**Hand-over after the visit to the conveyor builder**

They make level belt conveyors for wet packing halls and have no room beside the frame for a drive. They want a drum motor: the belt's drive pulley, with its motor and reduction inside. Volume is 3,000 a year.

**Belt**
- 400 mm wide, wandering up to 15 mm each way. The pulley has to centre it; there are no edge guides.
- Pulley diameter at least 120 mm for the belt's sake, at most 155 mm under the deck.
- Full-load belt speed 0.4 to 0.55 m/s, pull at least 1,300 N, either direction, continuous duty.
- The two strands together load the pulley with up to 5,000 N.

**Frame (fixed)**
- Two bracket plates, 25 mm thick, inner faces 527 mm apart. Slots 20 mm wide hold the ends and stop them turning.
- On the cable side the slot is a closed window, 20 x 31 mm. That plate is unbolted, slid over the drum's end with whatever stands beyond it, and bolted back.

**Supply and surroundings**
- Three-phase 400 V, 50 Hz, by a cable out of one end. If the drive overheats, their contactor must drop out.
- Halls at 5 to 40 °C, hosed down daily: IP66. Nothing may leak onto the belt.

**Handling and life**
- Two fitters lift it in: 32 kg at most.
- 15,000 running hours to the first overhaul. Their own fitters then renew the wearing parts and keep the main bodies.

**Our side**
We have what any drive maker has in house or nearby: sheet metal and welding, presswork, foundries for several methods, plastics and rubber moulding, machining, forging, gear cutting, heat treatment, winding, plating and painting, plus the catalogue suppliers.

## Design

## What belt and frame ask

The frame fixes 527 mm between brackets. With 13.5 mm left at each end for the seal caps and running clearance, the drum is 500 mm long. I take 138 mm diameter, and 146 mm over the lagging, inside the 120 to 155 mm window.

- **Drive:** 1,300 N at 73 mm radius is 95 Nm. I size for 104 Nm.
- **Belt load:** 5,000 N across the drum. I size for 5,700 N, or 2,850 N per end.
- **Speed:** a two-pole motor turns at about 2,815 rpm under load. The drum needs about 67 rpm, so the ratio is about 42.
- **Grip:** wet bare steel would pull only 780 N. The shell therefore wears 4 mm of rubber with 24 straight grooves, 2 mm deep at the crown, which let water out in either direction.

## Getting 42 : 1 into a 130 mm bore

| Choice | Alternative, sized | Result |
|---|---|---|
| Two-pole motor | Four-pole: twice the torque, so at the same bore the 124 mm core grows to about 248 mm | Only 43 mm is free behind the motor, and a saved gear stage gives 20 mm more. Out |
| Three gear stages | Two of 6.5: a 104-tooth wheel at module 0.8 is 92 mm across and 53 mm off axis | It reaches 99 mm from the axis; the shell's inner radius is 65 mm. Out |
| Motor and housing as the beam | A 28 mm axle right through: the first pinion's root becomes 34 mm, its wheel over 120 mm | Does not fit beside the axis. Out |
| Oil filling | Dry: 190 W of motor loss across 2 mm of air, 190 x 0.002 / (0.03 x 0.083 m²) = 150 K | Winding too hot. Out |

The stages are 58/16, 40/14 and 65/16, together 42.08. The first two are helical for quiet running. The last is a straight pinion inside a ring gear, which is fixed to the end cover and turns the drum.

## A standing spine carries the belt

Stub shaft, gear housing, motor casing, rear shield and cable shaft stand still as one beam. Shell and covers turn round it on two 6207 bearings.

- From bracket centre to bearing centre is 58.5 mm: 2,850 x 58.5 = 167 Nm.
- Under that full moment the smallest diameter is the 27.6 mm relief where each shaft enters its hub: 167,000 / 2,064 mm³ = 81 MPa. At the gear end the last mesh can add 2,150 N x 15.5 mm = 33 Nm, or 16 MPa, and the torque adds 25 MPa of shear. Even if all 200 Nm reached the keyway, 3.5 mm deeper, its 1,800 mm³ would see about 111 MPa. With the shear that is 119 MPa; doubled for the notch, 238 MPa stays under the 305 MPa at which normalised C45 yields. In a standing shaft the belt's bending does not reverse.
- Four M5 rods clamp the casing. Against the belt alone the joint stays shut above 167 Nm / 30 mm = 5.6 kN. Gear forces can add about 40 Nm, so each rod needs about 1.7 kN.
- A pin at each end of the casing sets both pairs of flats parallel.

The gear-end bearing locates the drum. The other floats 0.8 mm each way, so heat does not load the pair.

## Where the torque goes

- The last mesh carries 104 Nm / 48.75 mm = 2,130 N.
- Two 5 mm spring pins on a 115 mm circle take the torque, 904 N each; four M4 screws only clamp.
- The gear cover drives the shell through a press seat with retaining compound. It needs 1,576 N / 8,090 mm² = 0.2 MPa of shear.
- The reaction leaves through an 8 x 7 key: 7,430 N on about 32 x 3 mm is 77 MPa in the cast hub.

Shoulders and circlips hold the helical thrust both ways, so reversing needs only two phases swapped.

## Motor in oil

The stator has 24 slots and a 70 mm bore; the air gap is 0.3 mm. The cage bars are skewed by one slot. About 1.6 litres of oil stand just over the axis, and the shell carries them round. Casing holes let oil reach the coil ends. A bimetal switch in the coil end opens the contactor circuit at 130 °C.

## Oil in, jets out

- Each cover has two O-rings in a 131 mm bore behind the press seat. Cord 2.5 mm in 2.0 mm of room is a 20% squeeze.
- Each shaft has two lip seals back to back on a hardened 42 mm sleeve, behind a cap with a 0.35 mm gap.
- Epoxy closes the cable jacket's end inside the hollow shaft; a rubber gland seals the outside.
- The gland nut is turned to 19.8 mm over its corners, so it passes the 20 mm window.

## Pieces, materials, processes

| Pieces | Material | Process at 3,000 a year | What it asks of the shape |
|---|---|---|---|
| Shell | stainless 304 | tube, bored and turned, blasted under the rubber | short seats, lead-ins |
| Lagging | NBR | wound on the shell as raw strip, cured, ground and grooved | even wall over the crown |
| Covers, gear housing, rear shield | aluminium A356, T6 | gravity die casting, then machined; gear cover then impregnated with resin | draft, ribs, 1 mm stock on fits |
| Stub and cable shafts | C45, nickel | turned, milled, ground | reliefs, round-ended keyways |
| Pinion shafts, wheels | 20MnCr5 | turned, hobbed, case-hardened, ground | run-out for the hob |
| Ring gear | 31CrMoV9 | turned, broached, nitrided | straight teeth, open ends |
| Cores | M400-50A | stamped and stacked | no web under 0.75 mm |
| Cage | aluminium A380 | die-cast into the core | drafted rings and fins |
| Casing | S235, painted | turned tube | notches, radial holes |
| Winding | copper | wound, inserted, varnished | room for coil scatter |
| Liners, wedges | aramid paper | cut and formed | one section |
| Bearing flange; seal caps; seal sleeves | 6061-T6; 303; 420 | turned; sleeves hardened and ground | lead-in on the sleeves for the seal lips |
| Gland nut, washers | brass C360 | turned | thread relief |
| Gland seal | NBR | moulded | even wall |
| Data and end plates | 5052-H32 | laser-cut | one thickness |
| Potting | epoxy | poured | a slot to pour through |

Gravity casting suits the four castings: they need T6 strength and oil-tight walls, and gas trapped by pressure casting would blister in that treatment. Aluminium also keeps them light; iron weighs 2.7 times as much.

Bearings, lip seals, O-rings, keys, circlips, pins, screws, rods, plugs, protector, wave washer and cable are bought to standard sizes.

## Built from the gears outward

1. Press the stub shaft into the housing. Hang each wheel in the open bay and press its shaft through from the gear end, the output shaft first, then the middle shaft.
2. Twist the rotor pinion into mesh and screw on its bearing flange.
3. Set the tie rods, slide on the wound stator, then the rear shield with the cable shaft. Tighten the nuts.
4. Connect the cable, tighten the gland, pour the potting.
5. Slide the gear cover with its ring gear into mesh. Press on the shell with its lagging, then the cable cover.
6. Fit sleeves, seals, caps and plates. Fill with oil and close the plugs.

## Check against the customer's list

| Target | Verdict |
|---|---|
| Room for 430 mm of belt track | Met: 478 mm between the eased ends |
| Centring | Crown of 146 on 145 mm over the lagging; to be tested |
| Diameter 120 to 155 mm | Met: 146 mm over the lagging |
| 0.4 to 0.55 m/s | Met: 0.51 m/s at 146 mm, where even 3,000 rpm would give only 0.545 m/s |
| 1,300 N pull | Torque not shown yet: 104 / 0.073 = 1,425 N is under a tenth over the need and rests on estimated losses, which must be measured before release. Grip met by the lagging: at full tension it needs friction of 0.17. Wet polished steel gives about 0.1, enough for 780 N; wet grooved rubber gives about 0.25, and over half a turn 5,000 x (2.19 - 1) / (2.19 + 1) = 1,870 N. The rubber holds heat in, so torque, grip and the heat run are to be tested with it on |
| Either direction | Met |
| Continuous duty, 5 to 40 °C | Heat run to be tested |
| 5,000 N belt load | Met where the shafts enter their hubs: at most about 111 MPa of bending, with 25 MPa of shear, at 5,700 N, against a yield of 305 MPa. The thin wall at the gland thread, the open gear housing and the rear shield, with its likely voids, are to be worked out and tested |
| Brackets and window | Met at nominal size: a full 527 mm and 20 mm would leave no play. The shoulders stand at most 526.5 mm apart, if the five lengths between them are held to +0/-0.16 mm each. If they run 50 K hotter than the frame, their 367 mm of steel and 159 mm of aluminium grow by 50 x (367 x 0.0000115 + 159 x 0.0000215) = 0.38 mm, which the 0.5 mm takes; 65 K would use it up, so the heat run must measure the rise. The flats are 19.9 ±0.05 mm wide, 30 mm high in the 31 mm window and 25.25 mm long, the nut 19.8 mm. These tolerances are not in the model yet |
| 400 V, 50 Hz, cable at one end | Met |
| Contactor drops out | Switch fitted; to be tested |
| IP66, no leaks | To be tested |
| 32 kg | Met: about 29 kg dry, of which the lagging is 0.78 litres of rubber at 1.2 kg per litre; under 31 kg with 1.4 kg of oil and the cable |
| 15,000 h | To be tested, also for wear of the lagging. Their fitters can renew neither this cured-on rubber nor the O-rings of the bonded gear cover. That need is missed unless both become exchangeable or the buyer agrees to return shells for it, which is still to be asked; shortest gearbox bearing life is estimated at 22,000 h |
| Overhaul | Seals come out from outside and both covers have puller threads, at the gear end under the glued plate. The gear cover stays bonded in the shell, because heat that frees its seat would spoil the lagging above it. The spine is drawn out at the cable end, and the gear cover's bearing is then pushed inward, past the ring gear; to be tested |
| 3,000 a year | Met by the processes above |

Trade-offs and open points:

- The winding runs at an estimated 5.2 A/mm², slightly over the 5 I aim for in oil. If the heat run finds it too hot, it needs thicker wire or a longer core.
- The cage alloy casts well but conducts less than pure aluminium, so the bars are sized for it.
- The life estimate leaves out tilt in the output needle bearing, which must be added before release.
- Small shrinkage voids are likely in the gear cover and the rear shield. Through the gear cover they could let oil drip on the belt, so each one is impregnated with resin after machining and then tested for leaks with air.
- Only 1.95 mm of steel stands between the gland thread and the flats; its stress in the slot is still to be worked out.

design.py (build123d, millimetres) builds the pieces and their assembly, and ends with product, the parts list, where each made piece names the folder of its shop programs. Its other words: bodies: what moves as one, the first standing still; joins: how the copies of a body hold; joints: a tree, each at 0 in the pose drawn; couples: gears, screws, belts and cables; order: each copy with the way it comes from, and how far; show: about six seconds of the product at work; stands: false if it is held, hung or bolted down; mounted: what a wall, door or bench holds; part_of: the larger machine; carries: the load of its use; yearly: how many are made in a year; spec: the ratings, loads, sizes and flows of such a product; harnesses: wires and cables with their ends, holds and runs, cut to length; fills: oil, gas, sand, potting or vacuum in a vessel, not drawn; tolerances: datums, sizes and fits that matter, by piece. Part 1 of 3:

FILE: design.py
"""Conveyor drum motor 138 x 500: 0.75 kW, 400 V three-phase, 42.1 : 1, 0.5 m/s.

Round pieces have z along their axis. Names that end in _AT are distances from the drum's gear-end face.
"""
from math import acos, asin, atan, cos, degrees, pi, radians, sin, sqrt, tan
from typing import NamedTuple

from build123d import *


UP, DOWN = (Align.CENTER, Align.CENTER, Align.MIN), (Align.CENTER, Align.CENTER, Align.MAX)
OUTWARD = (Align.MIN, Align.CENTER)
EDGE = 0.3  # broken edges
PRESSURE_ANGLE, BACKLASH, DRILL_POINT = 20, 0.06, 140


class Gear(NamedTuple):
    module: float
    teeth: int
    helix: float = 0  # positive for a right hand
    shift: float = 0

    @property
    def pitch_d(self):
        return self.module * self.teeth / cos(radians(self.helix))

    @property
    def tip_d(self):
        return self.pitch_d + 2 * self.module * (1 + self.shift)

    @property
    def root_d(self):
        return self.tip_d - 4.5 * self.module

    @property
    def lead(self):
        return pi * self.pitch_d / tan(radians(self.helix))


class Ring(NamedTuple):
    bore: float
    d: float
    width: float


class Key(NamedTuple):
    width: float
    height: float
    length: float
    in_shaft: float
    in_hub: float


class Circlip(NamedTuple):
    groove_d: float
    slot: float
    thick: float
    back: float
    lug: float
    hole: float
    gap: float


class Shaft(NamedTuple):
    at: float
    steps: list  # (diameter, where it ends)
    grooves: list  # (diameter, where it starts, width)
    chamfer: float = 0.5

    def outline(self):
        """(diameter, z) from end to end; low steps are lead-in cones, high ones have a broken edge."""
        (first, _), (last, end) = self.steps[0], self.steps[-1]
        points = [(first - 2 * self.chamfer, self.at), (first, self.at + self.chamfer)]
        for (d, z), (after, _) in zip(self.steps, self.steps[1:]):
            rise = (after - d) / 2
            if abs(rise) < 3 * EDGE:
                points += [(d, z - max(rise, 0)), (after, z - min(rise, 0))]
            elif rise > 0:
                points += [(d, z), (after - 2 * EDGE, z), (after, z + EDGE)]
            else:
                points += [(d, z - EDGE), (d - 2 * EDGE, z), (after, z)]
        points += [(last, end - self.chamfer), (last - 2 * self.chamfer, end)]
        return [(d, z - self.at) for d, z in points]


def polar(radius, angle):
    return radius * cos(radians(angle)), radius * sin(radians(angle))


# Standard parts
MAIN_BEARING, PINION_BEARING, ROTOR_BEARING = Ring(35, 72, 17), Ring(17, 47, 14), Ring(17, 40, 12)  # ISO 15: 6207, 6303, 6203
GEAR_BEARING, OUTPUT_BEARING = Ring(12, 28, 8), Ring(10, 35, 11)  # ISO 15: 6001, 6300
NEEDLE_BEARING, SMALL_NEEDLE_BEARING, NEEDLE_RIB = Ring(22, 35, 20), Ring(15, 23, 16), 2  # NKS 22, NK 15/16
SEAL = Ring(42, 55, 7)  # DIN 3760 AS
SHAFT_KEY, WHEEL_KEY, OUTPUT_KEY = Key(8, 7, 40, 4, 3.3), Key(5, 5, 16, 3, 2.3), Key(6, 6, 16, 3.5, 2.8)  # DIN 6885 A
WHEEL_CLIP, END_CLIP = Circlip(14.3, 1.1, 1, 2.2, 3.6, 1.7, 3.3), Circlip(11.5, 1.1, 1, 1.8, 3.3, 1.7, 3.3)  # DIN 471
OUTPUT_CLIP, JOURNAL_CLIP = Circlip(19, 1.3, 1.2, 2.6, 4, 2, 3.6), Circlip(9.6, 1.1, 1, 1.8, 3.3, 1.5, 2.8)  # DIN 471
ROTOR_CLIP = Circlip(16.2, 1.1, 1, 2.3, 3.8, 1.7, 3.3)  # DIN 471
BORE_CLIP, HOUSING_CLIP = Circlip(29.4, 1.3, 1.2, 2.9, 4.8, 2, 5.4), Circlip(37, 1.6, 1.5, 3.4, 5.4, 2.5, 6.8)  # DIN 472
NEEDLE_CLIP, THRUST_CLIP = Circlip(25.2, 1.3, 1.2, 2.6, 4.4, 2, 4.8), Circlip(49.5, 1.85, 1.75, 4.4, 6.4, 2.5, 7.3)  # DIN 472
SPRING_PIN, CASING_PIN = Ring(3, 5, 28), Ring(2.4, 4, 10)  # ISO 8752
WAVE_WASHER, WAVE_SHEET, WAVE_PRELOAD = Ring(33.2, 39.6, 1.9), 0.5, 0.2  # 3.55 high when free
PLUG_RING, ROD_WASHER, EARTH_WASHER = Ring(10.2, 14, 1), Ring(5.3, 10, 1), Ring(4.6, 7.6, 0.9)  # DIN 7603, ISO 7089, DIN 127
GROMMET, GROMMET_HOLE = Ring(8, 16, 7), 12
M5, M5_CORE, M5_CLEAR, M4, M4_CORE, M4_CLEAR = 5, 4.2, 5.5, 4, 3.3, 4.5

# Fits on the diameter, and casting allowances
BEARING_FIT, STEEL_FIT, CORE_FIT, HUB_FIT, MAIN_FIT, RIM_FIT, SPIGOT_PLAY = 0.01, 0.02, 0.03, 0.04, 0.05, 0.1, 0.08
SLEEVE_FIT = 0.04  # this grip alone holds the seal sleeves and keeps oil from passing under them
RACE_UNDER = 0.02  # the small needle ring is held by a tight seat, which closes it; its race is so much smaller
RELIEF_W, RELIEF = 2, 0.4  # grinding reliefs: width, and how much under the seat
STOCK, DRAFT, POCKET_DRAFT, RIB, CORNER_R, CAST_R = 1, 1, 1.5, 4, 3, 1.5

ROLLER_L, CROWN_D, END_D, SHELL_BORE = 500, 138, 137, 130
FLANGE_T, EASE_L, EASE_D = 6, 5, 136
SHELL_L = ROLLER_L - 2 * FLANGE_T
LAGGING_T, LAG_GROOVES, LAG_GROOVE_W, LAG_GROOVE_DEPTH = 4, 24, 4, 2  # straight grooves let water out in either direction
LAGGED_D = CROWN_D + 2 * LAGGING_T
SEAT_D, SEAT_L, LEAD_L, LEAD = 132, 21.5, 2, 1.4  # the covers' press seats, and lead-ins
O_SEAT_D, O_SEAT_L = 131, 42  # the O-rings seal in a smaller bore behind, which the press fit never crosses

# End covers
COVER_H, COVER_EDGE, COVER_RIM_D, COVER_HUB_D, COVER_BOSS_D = 46, 1, 120, 84, 12
COVER_WEB, OUTER_RIM_D, SEAL_HUB_D = 5, 119, 68  # the pockets behind the face plates
O_RING_CORD, O_RING_BORE, O_GROOVE_W, O_RINGS_AT = 2.5, 127, 3.3, (32, 38)  # ISO 3601-2 grooves
MAIN_AT, END_PLAY = 24, 0.8  # the cable-end bearing floats by the end play each way
MAIN_END, MAIN_BORE = MAIN_AT + MAIN_BEARING.width, MAIN_BEARING.d - MAIN_FIT
SEAL_AT, SEAL_SHOULDER_D = 7.5, 50  # two seals back to back, packed with grease, go in from outside to a shoulder
SEALS_MEET, SEALS_END = SEAL_AT + SEAL.width, SEAL_AT + 2 * SEAL.width
PLUG_R, PLUG_RECESS_D, PLUG_RECESS, PLUG_BOSS_W, PLUG_TAP = 47, 17, 4.5, 22, 15
PLUG_D, PLUG_PITCH, PLUG_L, PLUG_HEAD, PLUG_KEY = 10, 1, 8, 3, 5  # DIN 908 M10x1
PULLER_DRILL = 17  # a puller screws into the oil ports, and into blind holes like them in the gear cover
PLATE, PLATE_RECESS_D = Ring(64.5, 123.5, 1), 124
CAP_BASE_D, CAP_TOP_D, CAP_H, CAP_BORE = 64, 60, 5, 33.5
CAP_GROOVE_D, CAP_GROOVE_W = 57, 1.5
CAP_SEAT_D, CAP_SPIGOT, CAP_RECESS_D, CAP_FLOOR = 57, 5, 43, 1.5  # its own seat, and the greased labyrinth over the sleeve
SLEEVE = Ring(33, SEAL.bore, 20)  # the seals go on after it, over its lead-in

# Gears: 58/16 x 40/14 x 65/16; each pinion's root clears the journal beside it
ROTOR_PINION, INPUT_WHEEL = Gear(0.8, 16, 25, 0.4), Gear(0.8, 58, -25, -0.4)
MIDDLE_PINION, MIDDLE_WHEEL = Gear(1.25, 14, -15, 0.4), Gear(1.25, 40, 15, -0.4)
OUTPUT_PINION, RING_GEAR = Gear(1.5, 16, 0, 0.6), Gear(1.5, 65, 0, 0.6)
CROWNING = 0.008  # of the pinions' flanks at each end; drawn straight
RING, RING_AT = Ring(96.5, 126, 24), 43
RING_BOSSES, RING_SCREW_R, RING_SCREW_L, RING_SINK_D, RING_SINK, RING_TAP, RING_DRILL = 6, 57.5, 30, 8, 4.5, 13, 16
RING_TURN = 180 / RING_BOSSES  # the oil plugs lie between two ribs
RING_XY = [polar(RING_SCREW_R, RING_TURN + 360 * k / RING_BOSSES) for k in range(RING_BOSSES)]
PIN_XY, PIN_IN_COVER = RING_XY[1::3], 12  # two pins carry the torque and four screws clamp
SCREW_XY = [xy for xy in RING_XY if xy not in PIN_XY]
WHEEL_W, INPUT_FACE, MIDDLE_FACE, PINION_FACE = 20, 12, 16, 16
INPUT_HUB, MIDDLE_HUB = Ring(15, 25, WHEEL_W), Ring(20, 32, WHEEL_W)
MIDDLE_WHEEL_AT = 103  # the middle of its face
INPUT_WHEEL_AT = MIDDLE_WHEEL_AT + WHEEL_W
WHEELS_FROM, WHEELS_MEET, WHEELS_TO = (MIDDLE_WHEEL_AT + k * WHEEL_W / 2 for k in (-1, 1, 3))
MIDDLE_R = (ROTOR_PINION.pitch_d + INPUT_WHEEL.pitch_d) / 2
OUTPUT_R = (RING_GEAR.pitch_d - OUTPUT_PINION.pitch_d) / 2
SHAFTS_APART = (MIDDLE_PINION.pitch_d + MIDDLE_WHEEL.pitch_d) / 2
SPREAD = degrees(acos((MIDDLE_R**2 + OUTPUT_R**2 - SHAFTS_APART**2) / (2 * MIDDLE_R * OUTPUT_R))) / 2
MIDDLE_XY, OUTPUT_XY = polar(MIDDLE_R, -SPREAD), polar(OUTPUT_R, SPREAD)
SPINE_TURN = 150

# Gear housing: heights from the end of its nose; the bay opens toward +x
HOUSING_AT, NOSE_D, BACK_D, BACK_WALL, BAY_LIP = 46, 52, 98, 6.5, 8
NOSE_H, BAY_FROM, BAY_TO, HOUSING_SHOULDER, HOUSING_H = 22.5, 48, 89, 103, 110
RIM_GROOVE_D, RIM_GROOVE_FROM, RIM_GROOVE_W = 123, 94, 3
HOUSING_WEB, HOUSING_RIM_D, GEAR_BOSS_D, ROTOR_BOSS_D, ROTOR_HOLE = 6, 107, 46, 42, 30
CORING_D, CORING_XY = 15, [polar(46, turn) for turn in (-70, 70)]  # beside the gear shafts' bosses
BAY_ROOF, HOUSING_END = BAY_TO + CAST_R + EDGE, HOUSING_AT + HOUSING_H
NEEDLE_AT, SMALL_NEEDLE_AT, REAR_BEARING_END = 70, 76, 152  # each gear shaft floats in needles and is located by its ball bearing
NEEDLE_END = NEEDLE_AT + NEEDLE_BEARING.width
GEAR_BEARING_AT, OUTPUT_BEARING_AT = REAR_BEARING_END - GEAR_BEARING.width, REAR_BEARING_END - OUTPUT_BEARING.width
MIDDLE_PASSAGE, OUTPUT_PASSAGE = 24, 31  # cut along the nose, and through the bearings' shoulders

# Bearing flange: heights from its face on the housing; it takes the rotor pinion's force and its thrust both ways
BEARING_FLANGE, FLANGE_HUB, FLANGE_SPIGOT = Ring(25.5, 96, 6), Ring(PINION_BEARING.d, 58, 23), 4
FLANGE_FLOOR, FLANGE_RELIEF_D, FLANGE_SHOULDER = 2.5, 40, 4
FLANGE_SCREW_R, FLANGE_SCREW_L, FLANGE_TAP, FLANGE_DRILL = 41, 16, 12, 14.5
FLANGE_XY = [polar(FLANGE_SCREW_R, turn) for turn in (90, 180, 270)]

CASING_AT, SHIELD_AT, CASING_D, CASING_BORE = HOUSING_AT + HOUSING_SHOULDER, 359, 126, 121
CASING_L = SHIELD_AT - CASING_AT
PIN_TURN, PIN_IN, PIN_PLAY, NOTCH_L = 315, 2.5, 0.1, 5.5  # a pin in each spigot and a notch in the casing set the flats parallel
PIN_TOP_R = CASING_D / 2 + EDGE
OIL_HOLES, OIL_HOLE_D, OIL_HOLE_IN = 4, 10, 20
STATOR, STATOR_AT, AIR_GAP = Ring(70, 122, 124), 200, 0.3  # both cores are stacks of 0.5 mm sheets, drawn solid
SLOTS, SLOT_MOUTH, SLOT_FROM, SLOT_W, SLOT_ROUND_AT = 24, 2.4, 36, 6.5, 42
SLOT_TURN = 180 / SLOTS  # the tie rods pass behind teeth
LINER_T, LINER_CUFF, WEDGE_LEG = 0.25, 3, 3  # the wedge is a channel of the same paper, whose legs lap inside the liner
WEDGE_W = SLOT_W - 2 * LINER_T
COIL_END, COIL_GAP, COIL_R = Ring(73, 102, 20), 5, 4  # twelve coils, their phase insulation, lacing and star point are one piece
COIL_TO = STATOR_AT + STATOR.width + COIL_GAP + COIL_END.width
COIL_MID_R = (COIL_END.bore + COIL_END.d) / 4
ROTOR = Ring(22, STATOR.bore - 2 * AIR_GAP, STATOR.width)
BARS, BAR_D, BAR_R, BAR_FOOT_D, BAR_FOOT_R, SKEW = 16, 7.5, 30, 5, 23.5, 360 / SLOTS  # drop-shaped bars, skewed by one stator slot
END_RING, GATE_LAND, FINS, FIN_L, FIN_T, FIN_H = Ring(28, 68.4, 7), 3, 8, 8, 3, 8
ROTOR_FRONT_AT, ROTOR_REAR_AT = HOUSING_END + FLANGE_SHOULDER, 353  # its bearings
ROTOR_FRONT_END, ROTOR_END = ROTOR_FRONT_AT + PINION_BEARING.width, ROTOR_REAR_AT + ROTOR_BEARING.width
RODS, ROD_R, ROD_L, ROD_AT, ROD_BOSS_D = 4, 57, 275, 138, 12
ROD_XY = [polar(ROD_R, 360 * k / RODS) for k in range(RODS)]
PROTECTOR, PROTECTOR_TURN = (7, 18, 4), 200  # bedded in the coil end
PROTECTOR_ROOM = 1  # its bed is so much wider and longer, for the scatter of the formed coil; varnish fills the gap
PROTECTOR_BED = Rot(Z=PROTECTOR_TURN) * Pos(COIL_MID_R, 0, COIL_TO - STATOR_AT - PROTECTOR[2])

# Rear shield: heights from the shoulder that bears on the casing
SHIELD_SPIGOT, SHIELD_COLLAR, SHIELD_H, SHIELD_WALL, SKIRT_D, SKIRT_BORE = 7, 5, 41, 3, 124, 116
SHIELD_HUB_D, SHIELD_NOSE_H, PIN_BOSS_D = 50, 56, 18
WASHER_FLOOR = ROTOR_END + WAVE_WASHER.width - WAVE_PRELOAD - SHIELD_AT
LEADS_TURN, GROMMET_R, EARTH_TURN, EARTH_BOSS_D, EARTH_SCREW_L, LUG_T = 225, 38, 135, 10, 10, 0.8
GROMMET_XY, EARTH_XY = polar(GROMMET_R, LEADS_TURN), polar(GROMMET_R, EARTH_TURN)

# Fixed shafts and gland
END_SHAFT_D, FLATS, FLAT_L, STAND_OFF, COLLAR_D, BODY_D = 30, 20, 25.25, 13.25, 32.8, 42  # for the usual brackets with a 20 mm slot
FLAT_PLAY = 0.1  # in the slot; each shoulder also stands 0.25 clear of its bracket
KEY_TURN = 180  # the keys lie away from the gears, where the nose is thick
FLATS_TURN, CABLE_SLOT_TURN = 75, 225  # from the keyway
MARK_R, MARK_D, MARK_DEPTH = 12, 3, 0.5  # a dimple in each end: mounted upward, the gears lie deepest in the oil
SPINE_SEAT = Ring(0, 28, 47)
SHAFT_END, SHIELD_END = ROLLER_L + STAND_OFF + FLAT_L, SHIELD_AT + SHIELD_NOSE_H
FLOAT_FROM, FLOAT_TO = ROLLER_L - MAIN_END - END_PLAY, ROLLER_L - MAIN_AT + END_PLAY
STUB_KEY_AT, CABLE_KEY_AT = HOUSING_AT + SPINE_SEAT.width / 2, SHIELD_END - SPINE_SEAT.width / 2
CABLE_D, CABLE_BORE, CABLE_BORE_L, CABLE_SLOT_AT, CABLE_SLOT_L, CABLE_SLOT_FLOOR = 9, 12, 100, 438, 30, 1
GLAND_D, GLAND_PITCH, GLAND_TAP, GLAND_DEPTH = 16, 1.5, 21, 29  # EN 60423 M16x1.5
GLAND_AF, GLAND_HEAD, GLAND_L, GLAND_BORE, GLAND_GAP = 18, 6, 19, 11, 1
GLAND_CORNERS = FLATS - 0.2  # turned down, so that a closed bracket passes
GLAND_NECK_D, GLAND_NECK_L = 13.8, 2.5
GLAND_WASHER, GLAND_SEAL = Ring(GLAND_BORE, 14.2, 1.5), Ring(CABLE_D, GLAND_D - GLAND_PITCH, 9.5)  # the seal at its free length
GLAND_TAIL = Ring(CABLE_D, 10.8, 36.5)  # lines washers and nut, so that the cable doesn't chafe
GLAND_FLOOR, GLAND_TIP = SHAFT_END - GLAND_DEPTH, SHAFT_END + GLAND_GAP - GLAND_L
GLAND_SEAL_AT = (GLAND_FLOOR + GLAND_TIP) / 2
POTTING_AT, JACKET_AT = 458, 478  # resin shuts the jacket's end against the oil
POTTING_END = GLAND_SEAL_AT - GLAND_SEAL.width / 2 - GLAND_WASHER.width
BUNDLE_D = 7.5  # the resin also fills between the six cores; their room is drawn as one bore

MAIN_SEAT, HUB_SEAT = MAIN_BEARING.bore - BEARING_FIT, SPINE_SEAT.d + HUB_FIT  # the standing inner rings slide on
SLEEVE_SEAT, INPUT_SEAT, MIDDLE_SEAT = SLEEVE.bore + SLEEVE_FIT, INPUT_HUB.bore + STEEL_FIT, MIDDLE_HUB.bore + STEEL_FIT
GEAR_SEAT, OUTPUT_SEAT = GEAR_BEARING.bore + BEARING_FIT, OUTPUT_BEARING.bore + BEARING_FIT
OUTPUT_RACE, MIDDLE_RACE = NEEDLE_BEARING.bore - BEARING_FIT, SMALL_NEEDLE_BEARING.bore - RACE_UNDER
ROTOR_SEAT, CORE_SEAT = ROTOR_BEARING.bore + BEARING_FIT, ROTOR.bore + CORE_FIT
GEAR_SHOULDER_D, OUTPUT_SHOULDER_D, CLIP_LAND, ROTOR_SHOULDER_D, ROTOR_COLLAR_D = 14.5, 16.5, 3, 21.5, 24.5
NECK_D, NECK_L, NECK_RAMP = 12.5, 20, 4  # the hob's run-out behind the rotor pinion

STUB_SHAFT = Shaft(  # its sleeve clamps the bearing
    -STAND_OFF - FLAT_L,
    [(END_SHAFT_D, -STAND_OFF), (COLLAR_D, MAIN_AT - SLEEVE.width), (SLEEVE_SEAT, MAIN_AT + END_PLAY), (MAIN_SEAT, MAIN_END),
     (BODY_D, HOUSING_AT), (HUB_SEAT, HOUSING_AT + SPINE_SEAT.width)],
    [(SLEEVE.bore - RELIEF, MAIN_AT + END_PLAY - RELIEF_W, RELIEF_W), (MAIN_BEARING.bore - RELIEF, MAIN_END - RELIEF_W, RELIEF_W),
     (SPINE_SEAT.d - RELIEF, HOUSING_AT, RELIEF_W)], 1)
CABLE_SHAFT = Shaft(  # its sleeve stops on a shoulder, short of the bearing
    SHIELD_END - SPINE_SEAT.width,
    [(HUB_SEAT, SHIELD_END), (BODY_D, FLOAT_FROM), (MAIN_SEAT, FLOAT_TO), (SLEEVE_SEAT, FLOAT_TO + SLEEVE.width),
     (COLLAR_D, ROLLER_L + STAND_OFF), (END_SHAFT_D, SHAFT_END)],
    [(SPINE_SEAT.d - RELIEF, SHIELD_END - RELIEF_W, RELIEF_W), (MAIN_BEARING.bore - RELIEF, FLOAT_FROM, RELIEF_W),
     (SLEEVE.bore - RELIEF, FLOAT_TO, RELIEF_W)], 1)
OUTPUT_SHAFT = Shaft(
    RING_AT + 1,
    [(OUTPUT_PINION.tip_d, RING_AT + 1 + RING.width), (OUTPUT_RACE, WHEELS_FROM), (MIDDLE_SEAT, WHEELS_MEET + CLIP_LAND),
     (OUTPUT_SHOULDER_D, OUTPUT_BEARING_AT), (OUTPUT_SEAT, REAR_BEARING_END + CLIP_LAND)],
    [(NEEDLE_BEARING.bore - RELIEF, RING_AT + 1 + RING.width, RELIEF_W), (MIDDLE_HUB.bore - RELIEF, WHEELS_FROM, RELIEF_W),
     (OUTPUT_CLIP.groove_d, WHEELS_MEET, OUTPUT_CLIP.slot), (OUTPUT_BEARING.bore - RELIEF, OUTPUT_BEARING_AT, RELIEF_W),
     (JOURNAL_CLIP.groove_d, REAR_BEARING_END, JOURNAL_CLIP.slot)])
MIDDLE_SHAFT = Shaft(
    SMALL_NEEDLE_AT,
    [(MIDDLE_RACE, WHEELS_FROM), (MIDDLE_PINION.tip_d, WHEELS_MEET), (INPUT_SEAT, WHEELS_TO + CLIP_LAND),
     (GEAR_SHOULDER_D, GEAR_BEARING_AT), (GEAR_SEAT, REAR_BEARING_END + CLIP_LAND)],
    [(SMALL_NEEDLE_BEARING.bore - RELIEF, WHEELS_FROM - RELIEF_W, RELIEF_W), (INPUT_HUB.bore - RELIEF, WHEELS_MEET, RELIEF_W),
     (WHEEL_CLIP.groove_d, WHEELS_TO, WHEEL_CLIP.slot), (GEAR_BEARING.bore - RELIEF, GEAR_BEARING_AT, RELIEF_W),
     (END_CLIP.groove_d, REAR_BEARING_END, END_CLIP.slot)])
ROTOR_SHAFT = Shaft(
    INPUT_WHEEL_AT - PINION_FACE / 2,
    [(ROTOR_PINION.tip_d, ROTOR_FRONT_AT - CLIP_LAND), (ROTOR_SEAT, ROTOR_FRONT_END), (ROTOR_COLLAR_D, STATOR_AT),
     (CORE_SEAT, STATOR_AT + ROTOR.width), (ROTOR_SHOULDER_D, ROTOR_REAR_AT), (ROTOR_SEAT, ROTOR_END)],
    [(ROTOR_CLIP.groove_d, ROTOR_FRONT_AT - ROTOR_CLIP.slot, ROTOR_CLIP.slot), (ROTOR_BEARING.bore - RELIEF, ROTOR_FRONT_END - RELIEF_W, RELIEF_W),
     (ROTOR.bore - RELIEF, STATOR_AT, RELIEF_W), (ROTOR_BEARING.bore - RELIEF, ROTOR_REAR_AT, RELIEF_W)])

# Turned outlines, as (diameter, z)
NECK = [(NECK_D, PINION_FACE), (NECK_D, PINION_FACE + NECK_L - NECK_RAMP), (ROTOR_PINION.tip_d, PINION_FACE + NECK_L)]
SHELL_OUTSIDE = [(EASE_D, 0), (END_D, EASE_L), (CROWN_D, SHELL_L / 3)]
SHELL_INSIDE = [(SEAT_D + 2 * EDGE, 0), (SEAT_D, 1), (SEAT_D, SEAT_L), (O_SEAT_D, SEAT_L + LEAD_L), (O_SEAT_D, O_SEAT_L),
                (SHELL_BORE, O_SEAT_L + LEAD_L)]
COVER_FLANGE = [(END_D - 2 * COVER_EDGE, 0), (END_D, COVER_EDGE)]
COVER_SPIGOT = [(END_D, FLANGE_T - EDGE), (END_D - 2 * EDGE, FLANGE_T), (SEAT_D + RIM_FIT, FLANGE_T),
                (SEAT_D + RIM_FIT, FLANGE_T + SEAT_L - LEAD_L / 2), (O_SEAT_D - SPIGOT_PLAY, FLANGE_T + SEAT_L + LEAD_L / 2),
                (O_SEAT_D - SPIGOT_PLAY, COVER_H - LEAD_L), (O_SEAT_D - LEAD, COVER_H)]
COVER_INSIDE = [(RING.d, COVER_H), (RING.d, RING_AT), (2 * RING_SCREW_R - COVER_BOSS_D - 2, RING_AT),
                (2 * RING_SCREW_R - COVER_BOSS_D - 2, MAIN_END), (MAIN_BEARING.d + 1, MAIN_END), (MAIN_BORE, MAIN_END - 1),
                (MAIN_BORE, MAIN_AT), (SEAL_SHOULDER_D, MAIN_AT)]
COVER_FACE = [(SEAL_SHOULDER_D, SEALS_END), (SEAL.d, SEALS_END), (SEAL.d, SEAL_AT), (CAP_SEAT_D, CAP_SPIGOT),
              (CAP_SEAT_D, PLATE.width + EDGE), (CAP_SEAT_D + 2 * EDGE, PLATE.width), (PLATE_RECESS_D, PLATE.width),
              (PLATE_RECESS_D, EDGE), (PLATE_RECESS_D + 2 * EDGE, 0)]
CAP_OUTSIDE = [(CAP_TOP_D, -CAP_H), (CAP_BASE_D, 0), (CAP_BASE_D, PLATE.width), (CAP_SEAT_D + RIM_FIT, PLATE.width),
               (CAP_SEAT_D + RIM_FIT, CAP_SPIGOT - 2 * EDGE), (CAP_SEAT_D - EDGE, CAP_SPIGOT)]
CAP_INSIDE = [(CAP_RECESS_D, CAP_SPIGOT), (CAP_RECESS_D, CAP_FLOOR), (CAP_BORE, CAP_FLOOR), (CAP_BORE, -CAP_H)]
SLEEVE_OUTSIDE = [(SLEEVE.d - LEAD, 0), (SLEEVE.d, LEAD_L), (SLEEVE.d, SLEEVE.width)]
FLANGE_FRONT = [(ROTOR_HOLE - 1, -FLANGE_SPIGOT), (ROTOR_HOLE - CORE_FIT, 1 - FLANGE_SPIGOT), (ROTOR_HOLE - CORE_FIT, 0),
                (BEARING_FLANGE.d - 2 * EDGE, 0), (BEARING_FLANGE.d, EDGE)]
FLANGE_BACK = [(FLANGE_HUB.d - 2 * EDGE, FLANGE_HUB.width), (FLANGE_HUB.d, FLANGE_HUB.width - EDGE), (FLANGE_HUB.d, BEARING_FLANGE.width),
               (BEARING_FLANGE.d - 2 * EDGE, BEARING_FLANGE.width), (BEARING_FLANGE.d, BEARING_FLANGE.width - EDGE)]
FLANGE_INSIDE = [(FLANGE_HUB.bore + 1, FLANGE_HUB.width), (FLANGE_HUB.bore, FLANGE_HUB.width - 1), (FLANGE_HUB.bore, FLANGE_SHOULDER),
                 (FLANGE_RELIEF_D, FLANGE_SHOULDER), (FLANGE_RELIEF_D, FLANGE_FLOOR), (BEARING_FLANGE.bore, FLANGE_FLOOR),
                 (BEARING_FLANGE.bore, -FLANGE_SPIGOT)]
CASING_INSIDE = [(STATOR.d + 2 * EDGE, CASING_L), (STATOR.d, CASING_L - 1), (STATOR.d, STATOR_AT - CASING_AT),
                 (CASING_BORE, STATOR_AT - CASING_AT), (CASING_BORE, 1), (CASING_BORE + 2 * EDGE, 0)]
SHIELD_OUTSIDE = [(STATOR.d - 1, -SHIELD_SPIGOT), (STATOR.d - SPIGOT_PLAY, 1 - SHIELD_SPIGOT), (STATOR.d - SPIGOT_PLAY, 0),
                  (CASING_D - 2 * EDGE, 0), (CASING_D, EDGE), (CASING_D, SHIELD_COLLAR + 1)]
SHIELD_INSIDE = [(ROTOR_BEARING.d + 1, -SHIELD_SPIGOT), (ROTOR_BEARING.d, 1 - SHIELD_SPIGOT), (ROTOR_BEARING.d, WASHER_FLOOR),
                 (SPINE_SEAT.d, WASHER_FLOOR)]
SHIELD_MOUTH = [(SPINE_SEAT.d + 1, SHIELD_NOSE_H), (SPINE_SEAT.d, SHIELD_NOSE_H - 1)]


def section(points, rounded=()):
    """Half a section, from (diameter, z) corners, to be revolved about z; rounded numbers the corners that are filleted."""
    places = [Vector(d / 2, 0, z) for d, z in points]
    face = Face(Wire.make_polygon(places))
    return face.fillet_2d(CAST_R, [face.vertices().sort_by_distance(places[k])[0] for k in rounded]) if rounded else face


def band(bore, d, z, width):
    return section([(bore, z), (d, z), (d, z + width), (bore, z + width)])


def drafted(length, angle=DRAFT):
    """What a cast diameter gains over a length."""
    return 2 * abs(length) * tan(radians(angle))


def point_length(d, angle=DRILL_POINT):
    return d / 2 / tan(radians(angle / 2))


def cone(d, start, end, angle=DRAFT):
    """A core pin or boss that has diameter d at start and narrows toward end."""
    return Solid.revolve(section([(0, start), (d, start), (d - drafted(end - start, angle), end), (0, end)]), 360, Axis.Z)


def pockets(outlines, depth, angle=POCKET_DRAFT):
    """Drafted cores with rounded tips, along the normal of their sketch."""
    with BuildPart() as cores:
        extrude(outlines, amount=depth, taper=angle)
        fillet(cores.edges().group_by(Axis((0, 0, 0), outlines.faces()[0].normal_at()))[-1], CAST_R)
    return cores.part


def looking_down(z):
    return Plane((0, 0, z), x_dir=(1, 0, 0), z_dir=(0, 0, -1))


def toothed(gear, root_d, tip_d, thinning):
    """The outline of involute teeth, one of them on +x."""
    pressure = atan(tan(radians(PRESSURE_ANGLE)) / cos(radians(gear.helix)))
    base_r = gear.pitch_d / 2 * cos(pressure)
    at_base = (pi / 2 + 2 * gear.shift * tan(radians(PRESSURE_ANGLE))) / gear.teeth - thinning / gear.pitch_d + tan(pressure) - pressure
    first_r = max(base_r, root_d / 2)
    radii = [first_r + (tip_d / 2 - first_r) * k / 4 for k in range(5)]
    flank = [(r, degrees(at_base - tan(acos(base_r / r)) + acos(base_r / r))) for r in radii]
    pitch, foot, top = 360 / gear.teeth, flank[0][1], flank[-1][1]
    with BuildSketch() as outline:
        with BuildLine():
            for middle in (k * pitch for k in range(gear.teeth)):
                for side in (-1, 1):
                    Spline([polar(r, middle + side * half) for r, half in flank])
                    if first_r > root_d / 2:
                        Line(polar(root_d / 2, middle + side * foot), polar(first_r, middle + side * foot))
                CenterArc((0, 0), tip_d / 2, middle - top, 2 * top)
                CenterArc((0, 0), root_d / 2, middle + foot, pitch - 2 * foot)
        make_face()
    return outline.face()


def teeth(gear, middle, width):
    """A hobbed rim; a tooth stands on +x at the middle of its face."""
    outline, start = toothed(gear, gear.root_d, gear.tip_d, BACKLASH), Pos(0, 0, middle - width / 2)
    if not gear.helix:
        return start * Solid.extrude(outline, (0, 0, width))
    twist = 360 * width / gear.lead
    return start * Rot(Z=-twist / 2) * Solid.extrude_linear_with_rotation(outline, (0, 0, 0), (0, 0, width), twist)


def in_mesh(gear, turn, mate, toward):
    """The turn of a mate that stands in the direction toward from a gear."""
    return toward + 180 - (180 - (toward - turn) * gear.teeth) / mate.teeth


def key_floor(key, d, z):
    return Plane((d / 2 - key.in_shaft, 0, z), x_dir=(0, 0, 1), z_dir=(1, 0, 0))


def shaft_keyway(key, d, z):
    with BuildPart() as keyway:
        with BuildSketch(key_floor(key, d, z)):
            SlotOverall(key.length, key.width)
        extrude(amount=key.height)
    return keyway.part


def keyed_bore(key, d, start, end, turn=0):
    with BuildPart() as bore:
        with BuildSketch(Plane.XY.offset(start)):
            Circle(d / 2)
            Rectangle(d / 2 + key.in_hub, key.width, turn, align=OUTWARD)
        extrude(amount=end - start)
    return bore.part


def pin_top(z):
    """The outer end of a casing pin, looking outward."""
    return Plane((*polar(PIN_TOP_R, PIN_TURN), z), x_dir=(0, 0, 1), z_dir=polar(1, PIN_TURN))


def pin_hole(z):
    return Solid.make_cylinder(CASING_PIN.d / 2, CASING_PIN.width, pin_top(z).offset(-CASING_PIN.width))


def turned(shaft):
    outline = shaft.outline()
    with BuildPart() as blank:
        revolve(section([(0, 0), *outline, (0, outline[-1][1])]), Axis.Z)
        for d, at, width in shaft.grooves:
            revolve(band(d, 2 * d, at - shaft.at, width), Axis.Z, mode=Mode.SUBTRACT)
    return blank.part


# The drum

def make_shell():
    half = [*reversed(SHELL_INSIDE), *SHELL_OUTSIDE]
    with BuildPart() as shell:
        revolve(section(half + [(d, SHELL_L - z) for d, z in reversed(half)]), Axis.Z)
    return shell.part


def make_lagging():
    inside = SHELL_OUTSIDE + [(d, SHELL_L - z) for d, z in reversed(SHELL_OUTSIDE)]
    with BuildPart() as lagging:
        revolve(section([*[(d + 2 * LAGGING_T, z) for d, z in inside], *reversed(inside)]), Axis.Z)
        with PolarLocations(LAGGED_D / 2, LAG_GROOVES):
            Box(2 * LAG_GROOVE_DEPTH, LAG_GROOVE_W, SHELL_L, align=UP, mode=Mode.SUBTRACT)
    return lagging.part


def cover_casting(geared):
    top, flange, seat, more = COVER_H + STOCK, FLANGE_T + STOCK, MAIN_AT + STOCK, 2 * STOCK
    with BuildPart() as casting:
        revolve(section([
            (END_D + more + drafted(flange + STOCK), -STOCK), (END_D + more, flange), (SEAT_D + more + drafted(top - flange), flange),
            (SEAT_D + more, top), (MAIN_BEARING.d - more, top), (MAIN_BEARING.d - more - drafted(top - seat, POCKET_DRAFT), seat),
            (SEAL_SHOULDER_D - more, seat), (SEAL_SHOULDER_D - more - drafted(seat + STOCK, POCKET_DRAFT), -STOCK)], rounded=(2, 5)), Axis.Z)
        with BuildSketch(looking_down(top), mode=Mode.PRIVATE) as inner:
            Circle(COVER_RIM_D / 2)
            Circle(COVER_HUB_D / 2, mode=Mode.SUBTRACT)
            with PolarLocations(RING_SCREW_R, RING_BOSSES, RING_TURN):
                Rectangle(RING_SCREW_R, RIB, mode=Mode.SUBTRACT)
                if geared:
                    Circle(COVER_BOSS_D / 2, mode=Mode.SUBTRACT)
            fillet(corners(inner), CORNER_R)
        add(pockets(inner.sketch, top - MAIN_AT), mode=Mode.SUBTRACT)
        with BuildSketch(Plane.XY.offset(-STOCK), mode=Mode.PRIVATE) as outer:
            Circle(OUTER_RIM_D / 2)
            Circle(SEAL_HUB_D / 2, mode=Mode.SUBTRACT)
            with PolarLocations(RING_SCREW_R, RING_BOSSES):
                Rectangle(RING_SCREW_R, RIB, mode=Mode.SUBTRACT)
            Rectangle(END_D, PLUG_BOSS_W, mode=Mode.SUBTRACT)
            fillet(corners(outer), CORNER_R)
        add(pockets(outer.sketch, MAIN_AT - COVER_WEB + STOCK), mode=Mode.SUBTRACT)
        with PolarLocations(PLUG_R, 2):
            add(cone(PLUG_D - more, -STOCK, PLUG_TAP, 2 * POCKET_DRAFT), mode=Mode.SUBTRACT)
    return casting.part


def corners(sketch):
    """The vertices at which a sketch's outline has a kink."""
    def kinked(vertex):
        a, b = (edge.tangent_at(Vector(vertex)) for edge in sketch.edges() if vertex in edge.vertices())
        return a.cross(b).length > 0.01
    return sketch.vertices().filter_by(kinked)


def turned_cover(geared):
    with BuildPart() as cover:
        add(cover_casting(geared))
        revolve(section(COVER_FLANGE + COVER_SPIGOT + COVER_INSIDE + COVER_FACE), Axis.Z, mode=Mode.INTERSECT)
        for z in O_RINGS_AT:
            revolve(band(O_RING_BORE, END_D, z - O_GROOVE_W / 2, O_GROOVE_W), Axis.Z, mode=Mode.SUBTRACT)
    return cover.part


def make_gear_cover():
    with BuildPart() as cover:
        add(turned_cover(geared=True))
        for places, d, depth in ((SCREW_XY, M4, RING_TAP), (SCREW_XY, M4_CORE, RING_DRILL), (PIN_XY, SPRING_PIN.d, PIN_IN_COVER)):
            with Locations((0, 0, RING_AT)), Locations(*places):
                Cylinder(d / 2, depth, align=DOWN, mode=Mode.SUBTRACT)
        with PolarLocations(PLUG_R, 2):
            for d, depth in ((PLUG_D, PLUG_TAP), (PLUG_D - PLUG_PITCH, PULLER_DRILL)):
                Cylinder(d / 2, depth, align=UP, mode=Mode.SUBTRACT)
    return cover.part


def make_cable_cover():
    with BuildPart() as cover:
        add(turned_cover(geared=False))
        with PolarLocations(PLUG_R, 2):
            for d, depth in ((PLUG_RECESS_D, PLUG_RECESS), (PLUG_D, PLUG_TAP), (PLUG_D - PLUG_PITCH, MAIN_AT + CAST_R)):
                Cylinder(d / 2, depth, align=UP, mode=Mode.SUBTRACT)
    return cover.part


def make_seal_cap():
    with BuildPart() as cap:
        revolve(section(CAP_OUTSIDE + CAP_INSIDE), Axis.Z)
        revolve(band(CAP_GROOVE_D, END_D, -CAP_GROOVE_W, CAP_GROOVE_W), Axis.Z, mode=Mode.SUBTRACT)
    return cap.part


def make_data_plate():
    with BuildPart() as plate:
        add(make_washer(PLATE))
        with PolarLocations(PLUG_R, 2):
            Hole(PLUG_RECESS_D / 2)
    return plate.part


def make_end_plate():
    return make_washer(PLATE)  # on the gear end


def ring_gear_opening():
    return toothed(RING_GEAR, RING.bore, RING_GEAR.tip_d + RING_GEAR.module / 2, -BACKLASH)


def make_ring_gear():
    with BuildPart() as ring:
        Cylinder((RING.d - SPIGOT_PLAY) / 2, RING.width, align=UP)
        chamfer(ring.edges().filter_by(GeomType.CIRCLE), 2 * EDGE)
        extrude(ring_gear_opening(), RING.width, dir=(0, 0, 1), mode=Mode.SUBTRACT)
        with Locations((0, 0, RING.width)), Locations(*SCREW_XY):
            CounterBoreHole(M4_CLEAR / 2, RING_SINK_D / 2, RING_SINK)
        with Locations(*PIN_XY):
            Hole(SPRING_PIN.d / 2)
    return ring.part


# The fixed shafts

def flats(z):
    """What is milled off a shaft end for its bracket."""
    with BuildPart() as cheeks:
        with BuildSketch(Plane.XY.offset(z)):
            with PolarLocations((FLATS - FLAT_PLAY) / 2, 2, FLATS_TURN):
                Rectangle(FLATS, END_SHAFT_D, align=OUTWARD)
        extrude(amount=FLAT_L)
    return cheeks.part


def up_mark(z, inward):
    tip = MARK_DEPTH + point_length(MARK_D)
    dimple = Solid.revolve(section([(0, 0), (MARK_D, 0), (MARK_D, inward * MARK_DEPTH), (0, inward * tip)]), 360, Axis.Z)
    return Pos(*polar(MARK_R, FLATS_TURN - 90), z) * dimple


def make_stub_shaft():
    with BuildPart() as shaft:
        add(turned(STUB_SHAFT))
        add([flats(0), up_mark(0, 1)], mode=Mode.SUBTRACT)
        add(shaft_keyway(SHAFT_KEY, SPINE_SEAT.d, STUB_KEY_AT - STUB_SHAFT.at), mode=Mode.SUBTRACT)
    return shaft.part


def make_cable_shaft():
    end = SHAFT_END - CABLE_SHAFT.at
    with BuildPart() as shaft:
        add(turned(CABLE_SHAFT))
        add([flats(end - FLAT_L), up_mark(end, -1)], mode=Mode.SUBTRACT)
        add(shaft_keyway(SHAFT_KEY, SPINE_SEAT.d, CABLE_KEY_AT - CABLE_SHAFT.at), mode=Mode.SUBTRACT)
        with Locations((0, 0, end)):
            for d, depth in ((GLAND_D, GLAND_TAP), (GLAND_SEAL.d, GLAND_DEPTH), (CABLE_BORE, CABLE_BORE_L)):
                Hole(d / 2, depth)
        with Locations((0, 0, end - CABLE_BORE_L)):
            Cone(0, CABLE_BORE / 2, point_length(CABLE_BORE), align=DOWN, mode=Mode.SUBTRACT)
        middle = Plane((0, 0, CABLE_SLOT_AT - CABLE_SHAFT.at), x_dir=(0, 0, 1), z_dir=polar(1, CABLE_SLOT_TURN))
        with BuildSketch(middle.offset(CABLE_SLOT_FLOOR)):
            SlotOverall(CABLE_SLOT_L, CABLE_BORE + 2)
        extrude(amount=BODY_D, mode=Mode.SUBTRACT)
    return shaft.part


def make_seal_sleeve():
    with BuildPart() as sleeve:
        revolve(section([*SLEEVE_OUTSIDE, (SLEEVE.bore, SLEEVE.width), (SLEEVE.bore, 0)]), Axis.Z)
        chamfer(sleeve.edges().filter_by(GeomType.CIRCLE).group_by(SortBy.RADIUS)[0], EDGE)
    return sleeve.part


def make_gland_nut():
    with BuildPart() as nut:
        with BuildSketch():
            RegularPolygon(GLAND_AF / 2, 6, major_radius=False)
            Circle(GLAND_CORNERS / 2, mode=Mode.INTERSECT)
        extrude(amount=GLAND_HEAD)
        Cylinder(GLAND_D / 2, GLAND_L, align=DOWN)
        chamfer(nut.edges().sort_by(Axis.Z)[0], 1)
        revolve(band(GLAND_NECK_D, GLAND_D, -GLAND_NECK_L, GLAND_NECK_L), Axis.Z, mode=Mode.SUBTRACT)
        Hole(GLAND_BORE / 2)
        chamfer(nut.edges().filter_by(GeomType.CIRCLE).group_by(SortBy.RADIUS)[0], EDGE)
    return nut.part


def make_gland_washer():
    return make_washer(GLAND_WASHER)


def make_gland_seal():
    with BuildPart() as seal:
        add([make_washer(GLAND_SEAL), Pos(0, 0, -GLAND_WASHER.width) * make_washer(GLAND_TAIL)])
    return seal.part


def make_cable_potting():
    with BuildPart() as potting:
        add(make_washer(Ring(BUNDLE_D, CABLE_BORE, POTTING_END - POTTING_AT)))
        with Locations((0, 0, POTTING_END - POTTING_AT)):
            Hole(CABLE_D / 2, POTTING_END - JACKET_AT)
    return potting.part


# The gearbox

def gear_bay():
    """The room for the wheels, drafted toward its open side."""
    inner, reach = BACK_D / 2 - BACK_WALL, CASING_D
    with BuildPart() as bay:
        with BuildSketch(Plane.XZ):
            Polygon(*[(x, z + side * x * tan(radians(DRAFT))) for x, z, side in (
                (-reach, BAY_FROM, -1), (reach, BAY_FROM, -1), (reach, BAY_ROOF, 1), (-reach, BAY_ROOF, 1))], align=None)
        extrude(amount=reach, both=True)
        with BuildSketch() as plan:
            with BuildLine():
                back = CenterArc((0, 0), inner, 90 + 3 * DRAFT, 180 - 6 * DRAFT)
                lip = (back @ 0).Y + (BAY_LIP - (back @ 0).X) * tan(radians(3 * DRAFT))
                Polyline(back @ 0, (BAY_LIP, lip), (BAY_LIP, 0.55 * reach), (reach, 0.6 * reach), (reach, -0.6 * reach),
                         (BAY_LIP, -0.55 * reach), (BAY_LIP, -lip), back @ 1)
            make_face()
            fillet(corners(plan), CORNER_R)
        extrude(amount=HOUSING_H, dir=(0, 0, 1), mode=Mode.INTERSECT)
        fillet(bay.edges().filter_by(Axis.Z, reverse=True), CAST_R)
    return bay.part


def housing_casting():
    shoulder, top, more = HOUSING_SHOULDER + STOCK, HOUSING_H + STOCK, 2 * STOCK
    with BuildPart() as casting:
        revolve(section([
            (0, BAY_TO), (CASING_D + more + drafted(shoulder - BAY_TO), BAY_TO), (CASING_D + more, shoulder),
            (CASING_BORE + more + drafted(top - shoulder), shoulder), (CASING_BORE + more, top), (0, top)], rounded=(3,)), Axis.Z)
        with BuildSketch(looking_down(BAY_TO)):
            radius = GEAR_BOSS_D / 2 + drafted(BAY_TO - NOSE_H) / 2
            with BuildLine():
                back = CenterArc((0, 0), BACK_D / 2 - radius, 70, 220)
                Polyline(back @ 0, polar(MIDDLE_R - (NEEDLE_BEARING.d - SMALL_NEEDLE_BEARING.d) / 2, SPREAD), polar(OUTPUT_R, -SPREAD), back @ 1)
            make_face()
            offset(amount=radius)
        extrude(amount=BAY_TO - NOSE_H, taper=DRAFT)
        fillet(casting.faces().filter_by(Axis.Z).sort_by(Axis.Z)[1].inner_wires()[0].edges(), CAST_R)
        add(gear_bay(), mode=Mode.SUBTRACT)
        add(cone(NOSE_D + drafted(NOSE_H), NOSE_H, -STOCK))
        fillet(casting.edges(Select.LAST).sort_by(Axis.Z)[-1], CAST_R)
        with BuildSketch(Plane.XY.offset(NOSE_H), mode=Mode.PRIVATE) as front:
            Circle(BACK_D / 2 - BACK_WALL)
            Circle(NOSE_D / 2 + more, mode=Mode.SUBTRACT)
            Rectangle(BACK_D, BACK_D, align=OUTWARD, mode=Mode.SUBTRACT)
            with PolarLocations(0, 3):
                Rectangle(BACK_D, RIB, align=OUTWARD, mode=Mode.SUBTRACT)
            fillet(corners(front), CORNER_R)
        add(pockets(front.sketch, BAY_FROM - NOSE_H - HOUSING_WEB, 2 * POCKET_DRAFT), mode=Mode.SUBTRACT)
        with BuildSketch(looking_down(top), mode=Mode.PRIVATE) as rear:
            Circle(HOUSING_RIM_D / 2)
            Circle(ROTOR_BOSS_D / 2, mode=Mode.SUBTRACT)
            Rectangle(CASING_D, CASING_D, align=OUTWARD, mode=Mode.SUBTRACT)
            with PolarLocations((ROD_R + FLANGE_SCREW_R) / 2, len(FLANGE_XY), 90, 270):
                SlotCenterToCenter(ROD_R - FLANGE_SCREW_R, ROD_BOSS_D, mode=Mode.SUBTRACT)
                Rectangle(2 * FLANGE_SCREW_R, RIB, mode=Mode.SUBTRACT)
            fillet(corners(rear), CORNER_R - STOCK / 2)
            with Locations(*CORING_XY):
                Circle(CORING_D / 2)
        add(pockets(rear.sketch, top - BAY_ROOF - HOUSING_WEB, 2 * POCKET_DRAFT), mode=Mode.SUBTRACT)
        for xy, front_d, rear_d in (((0, 0), SPINE_SEAT.d, ROTOR_HOLE), (MIDDLE_XY, SMALL_NEEDLE_BEARING.d, MIDDLE_PASSAGE),
                                    (OUTPUT_XY, OUTPUT_PASSAGE, OUTPUT_BEARING.d)):
            with Locations(xy):
                add(cone(front_d - more, -STOCK, BAY_FROM + 1, POCKET_DRAFT), mode=Mode.SUBTRACT)
                add(cone(rear_d - more, top, BAY_TO, POCKET_DRAFT), mode=Mode.SUBTRACT)
    return casting.part


# The housing's seats, all finished from the motor side: (centre, diameter, floor); the passages cut from its nose: (centre, diameter, end);
# and its circlip grooves: (centre, z, clip)
HOUSING_BORES = [((0, 0), ROTOR_HOLE, BAY_TO), (MIDDLE_XY, SMALL_NEEDLE_BEARING.d - HUB_FIT, SMALL_NEEDLE_AT - HOUSING_AT - 1),
                 (MIDDLE_XY, MIDDLE_PASSAGE, BAY_TO), (MIDDLE_XY, GEAR_BEARING.d, GEAR_BEARING_AT - HOUSING_AT),
                 (OUTPUT_XY, NEEDLE_BEARING.d - STEEL_FIT, NEEDLE_AT - HOUSING_AT), (OUTPUT_XY, OUTPUT_BEARING.d, NEEDLE_END - HOUSING_AT + 1)]
HOUSING_PASSAGES = [(MIDDLE_XY, MIDDLE_PASSAGE, SMALL_NEEDLE_AT - HOUSING_AT), (OUTPUT_XY, OUTPUT_PASSAGE, BAY_FROM + 1)]
HOUSING_GROOVES = [(MIDDLE_XY, SMALL_NEEDLE_AT - NEEDLE_CLIP.slot - HOUSING_AT, NEEDLE_CLIP), (MIDDLE_XY, REAR_BEARING_END - HOUSING_AT, BORE_CLIP),
                   *[(OUTPUT_XY, x - HOUSING_AT, HOUSING_CLIP) for x in (REAR_BEARING_END, OUTPUT_BEARING_AT - HOUSING_CLIP.slot, NEEDLE_END)]]


def make_gear_housing():
    with BuildPart() as housing:
        add(housing_casting())
        Cylinder(CASING_D / 2, HOUSING_H, align=UP, mode=Mode.INTERSECT)
        revolve(band(CASING_BORE - SPIGOT_PLAY, CROWN_D, HOUSING_SHOULDER, HOUSING_H), Axis.Z, mode=Mode.SUBTRACT)
        revolve(band(RIM_GROOVE_D, CROWN_D, RIM_GROOVE_FROM, RIM_GROOVE_W), Axis.Z, mode=Mode.SUBTRACT)
        add(keyed_bore(SHAFT_KEY, SPINE_SEAT.d, 0, BAY_FROM + 1, KEY_TURN), mode=Mode.SUBTRACT)
        for xy, d, floor in HOUSING_BORES:
            with Locations((*xy, floor)):
                Cylinder(d / 2, HOUSING_H, align=UP, mode=Mode.SUBTRACT)
        for xy, d, end in HOUSING_PASSAGES:
            with Locations(xy):
                Cylinder(d / 2, end, align=UP, mode=Mode.SUBTRACT)
        for xy, z, clip in HOUSING_GROOVES:
            with Locations((*xy, z)):
                Cylinder(clip.groove_d / 2, clip.slot, align=UP, mode=Mode.SUBTRACT)
        for places, d, depth in ((ROD_XY, M5_CLEAR, HOUSING_H - HOUSING_SHOULDER), (ROD_XY, M5, HOUSING_H - BAY_TO),
                                 (FLANGE_XY, M5, FLANGE_TAP), (FLANGE_XY, M5_CORE, FLANGE_DRILL)):
            with Locations((0, 0, HOUSING_H)), Locations(*places):
                Cylinder(d / 2, depth, align=DOWN, mode=Mode.SUBTRACT)
        add(pin_hole(HOUSING_SHOULDER + PIN_IN), mode=Mode.SUBTRACT)
    return housing.part


def wheel(gear, face, hub, key):
    with BuildPart() as part:
        Cylinder(hub.d / 2, hub.width)
        Hole(hub.bore / 2)
        chamfer(part.edges().filter_by(GeomType.CIRCLE), EDGE)
        add(teeth(gear, 0, face))
        add(keyed_bore(key, hub.bore, -hub.width, hub.width), mode=Mode.SUBTRACT)
    return part.part


def pinion_shaft(shaft, gear, middle, face):
    with BuildPart() as part:
        add(turned(shaft))
        with Locations((0, 0, middle - shaft.at)):
            Cylinder(gear.tip_d, face, mode=Mode.SUBTRACT)
        add(teeth(gear, middle - shaft.at, face))
    return part.part


def make_input_wheel():
    return wheel(INPUT_WHEEL, INPUT_FACE, INPUT_HUB, WHEEL_KEY)


def make_middle_wheel():
    return wheel(MIDDLE_WHEEL, MIDDLE_FACE, MIDDLE_HUB, OUTPUT_KEY)


def make_middle_shaft():
    with BuildPart() as shaft:
        add(pinion_shaft(MIDDLE_SHAFT, MIDDLE_PINION, MIDDLE_WHEEL_AT, WHEEL_W))
        add(shaft_keyway(WHEEL_KEY, INPUT_HUB.bore, INPUT_WHEEL_AT - MIDDLE_SHAFT.at), mode=Mode.SUBTRACT)
    return shaft.part


def make_output_shaft():
    with BuildPart() as shaft:
        add(pinion_shaft(OUTPUT_SHAFT, OUTPUT_PINION, OUTPUT_SHAFT.at + RING.width / 2, RING.width))
        add(shaft_keyway(OUTPUT_KEY, MIDDLE_HUB.bore, MIDDLE_WHEEL_AT - OUTPUT_SHAFT.at), mode=Mode.SUBTRACT)
    return shaft.part

# The motor

def make_rotor_shaft():
    with BuildPart() as shaft:
        add(pinion_shaft(ROTOR_SHAFT, ROTOR_PINION, INPUT_WHEEL_AT, PINION_FACE))
        revolve(section([(2 * NECK_D, PINION_FACE), *NECK]), Axis.Z, mode=Mode.SUBTRACT)
    return shaft.part


def make_bearing_flange():
    with BuildPart() as flange:
        revolve(section([*FLANGE_FRONT, *reversed(FLANGE_BACK), *FLANGE_INSIDE]), Axis.Z)
        with Locations((0, 0, ROTOR_FRONT_END - HOUSING_END)):
            Cylinder(THRUST_CLIP.groove_d / 2, THRUST_CLIP.slot, align=UP, mode=Mode.SUBTRACT)
        with Locations(*FLANGE_XY):
            Hole(M5_CLEAR / 2)
    return flange.part


def rotor_bar():
    lean = degrees(acos((BAR_FOOT_D - BAR_D) / 2 / (BAR_R - BAR_FOOT_R)))
    with BuildSketch() as drop:
        with BuildLine():
            head = CenterArc((BAR_R, 0), BAR_D / 2, -lean, 2 * lean)
            foot = CenterArc((BAR_FOOT_R, 0), BAR_FOOT_D / 2, lean, 360 - 2 * lean)
            Line(head @ 1, foot @ 0)
            Line(foot @ 1, head @ 0)
        make_face()
    return Solid.extrude_linear_with_rotation(drop.face(), (0, 0, 0), (0, 0, ROTOR.width), SKEW)


def make_rotor_core(stock=0):
    with BuildPart() as core:
        add(make_washer(Ring(ROTOR.bore - stock, ROTOR.d + stock, ROTOR.width)))
        with PolarLocations(0, BARS):
            add(rotor_bar(), mode=Mode.SUBTRACT)
    return core.part
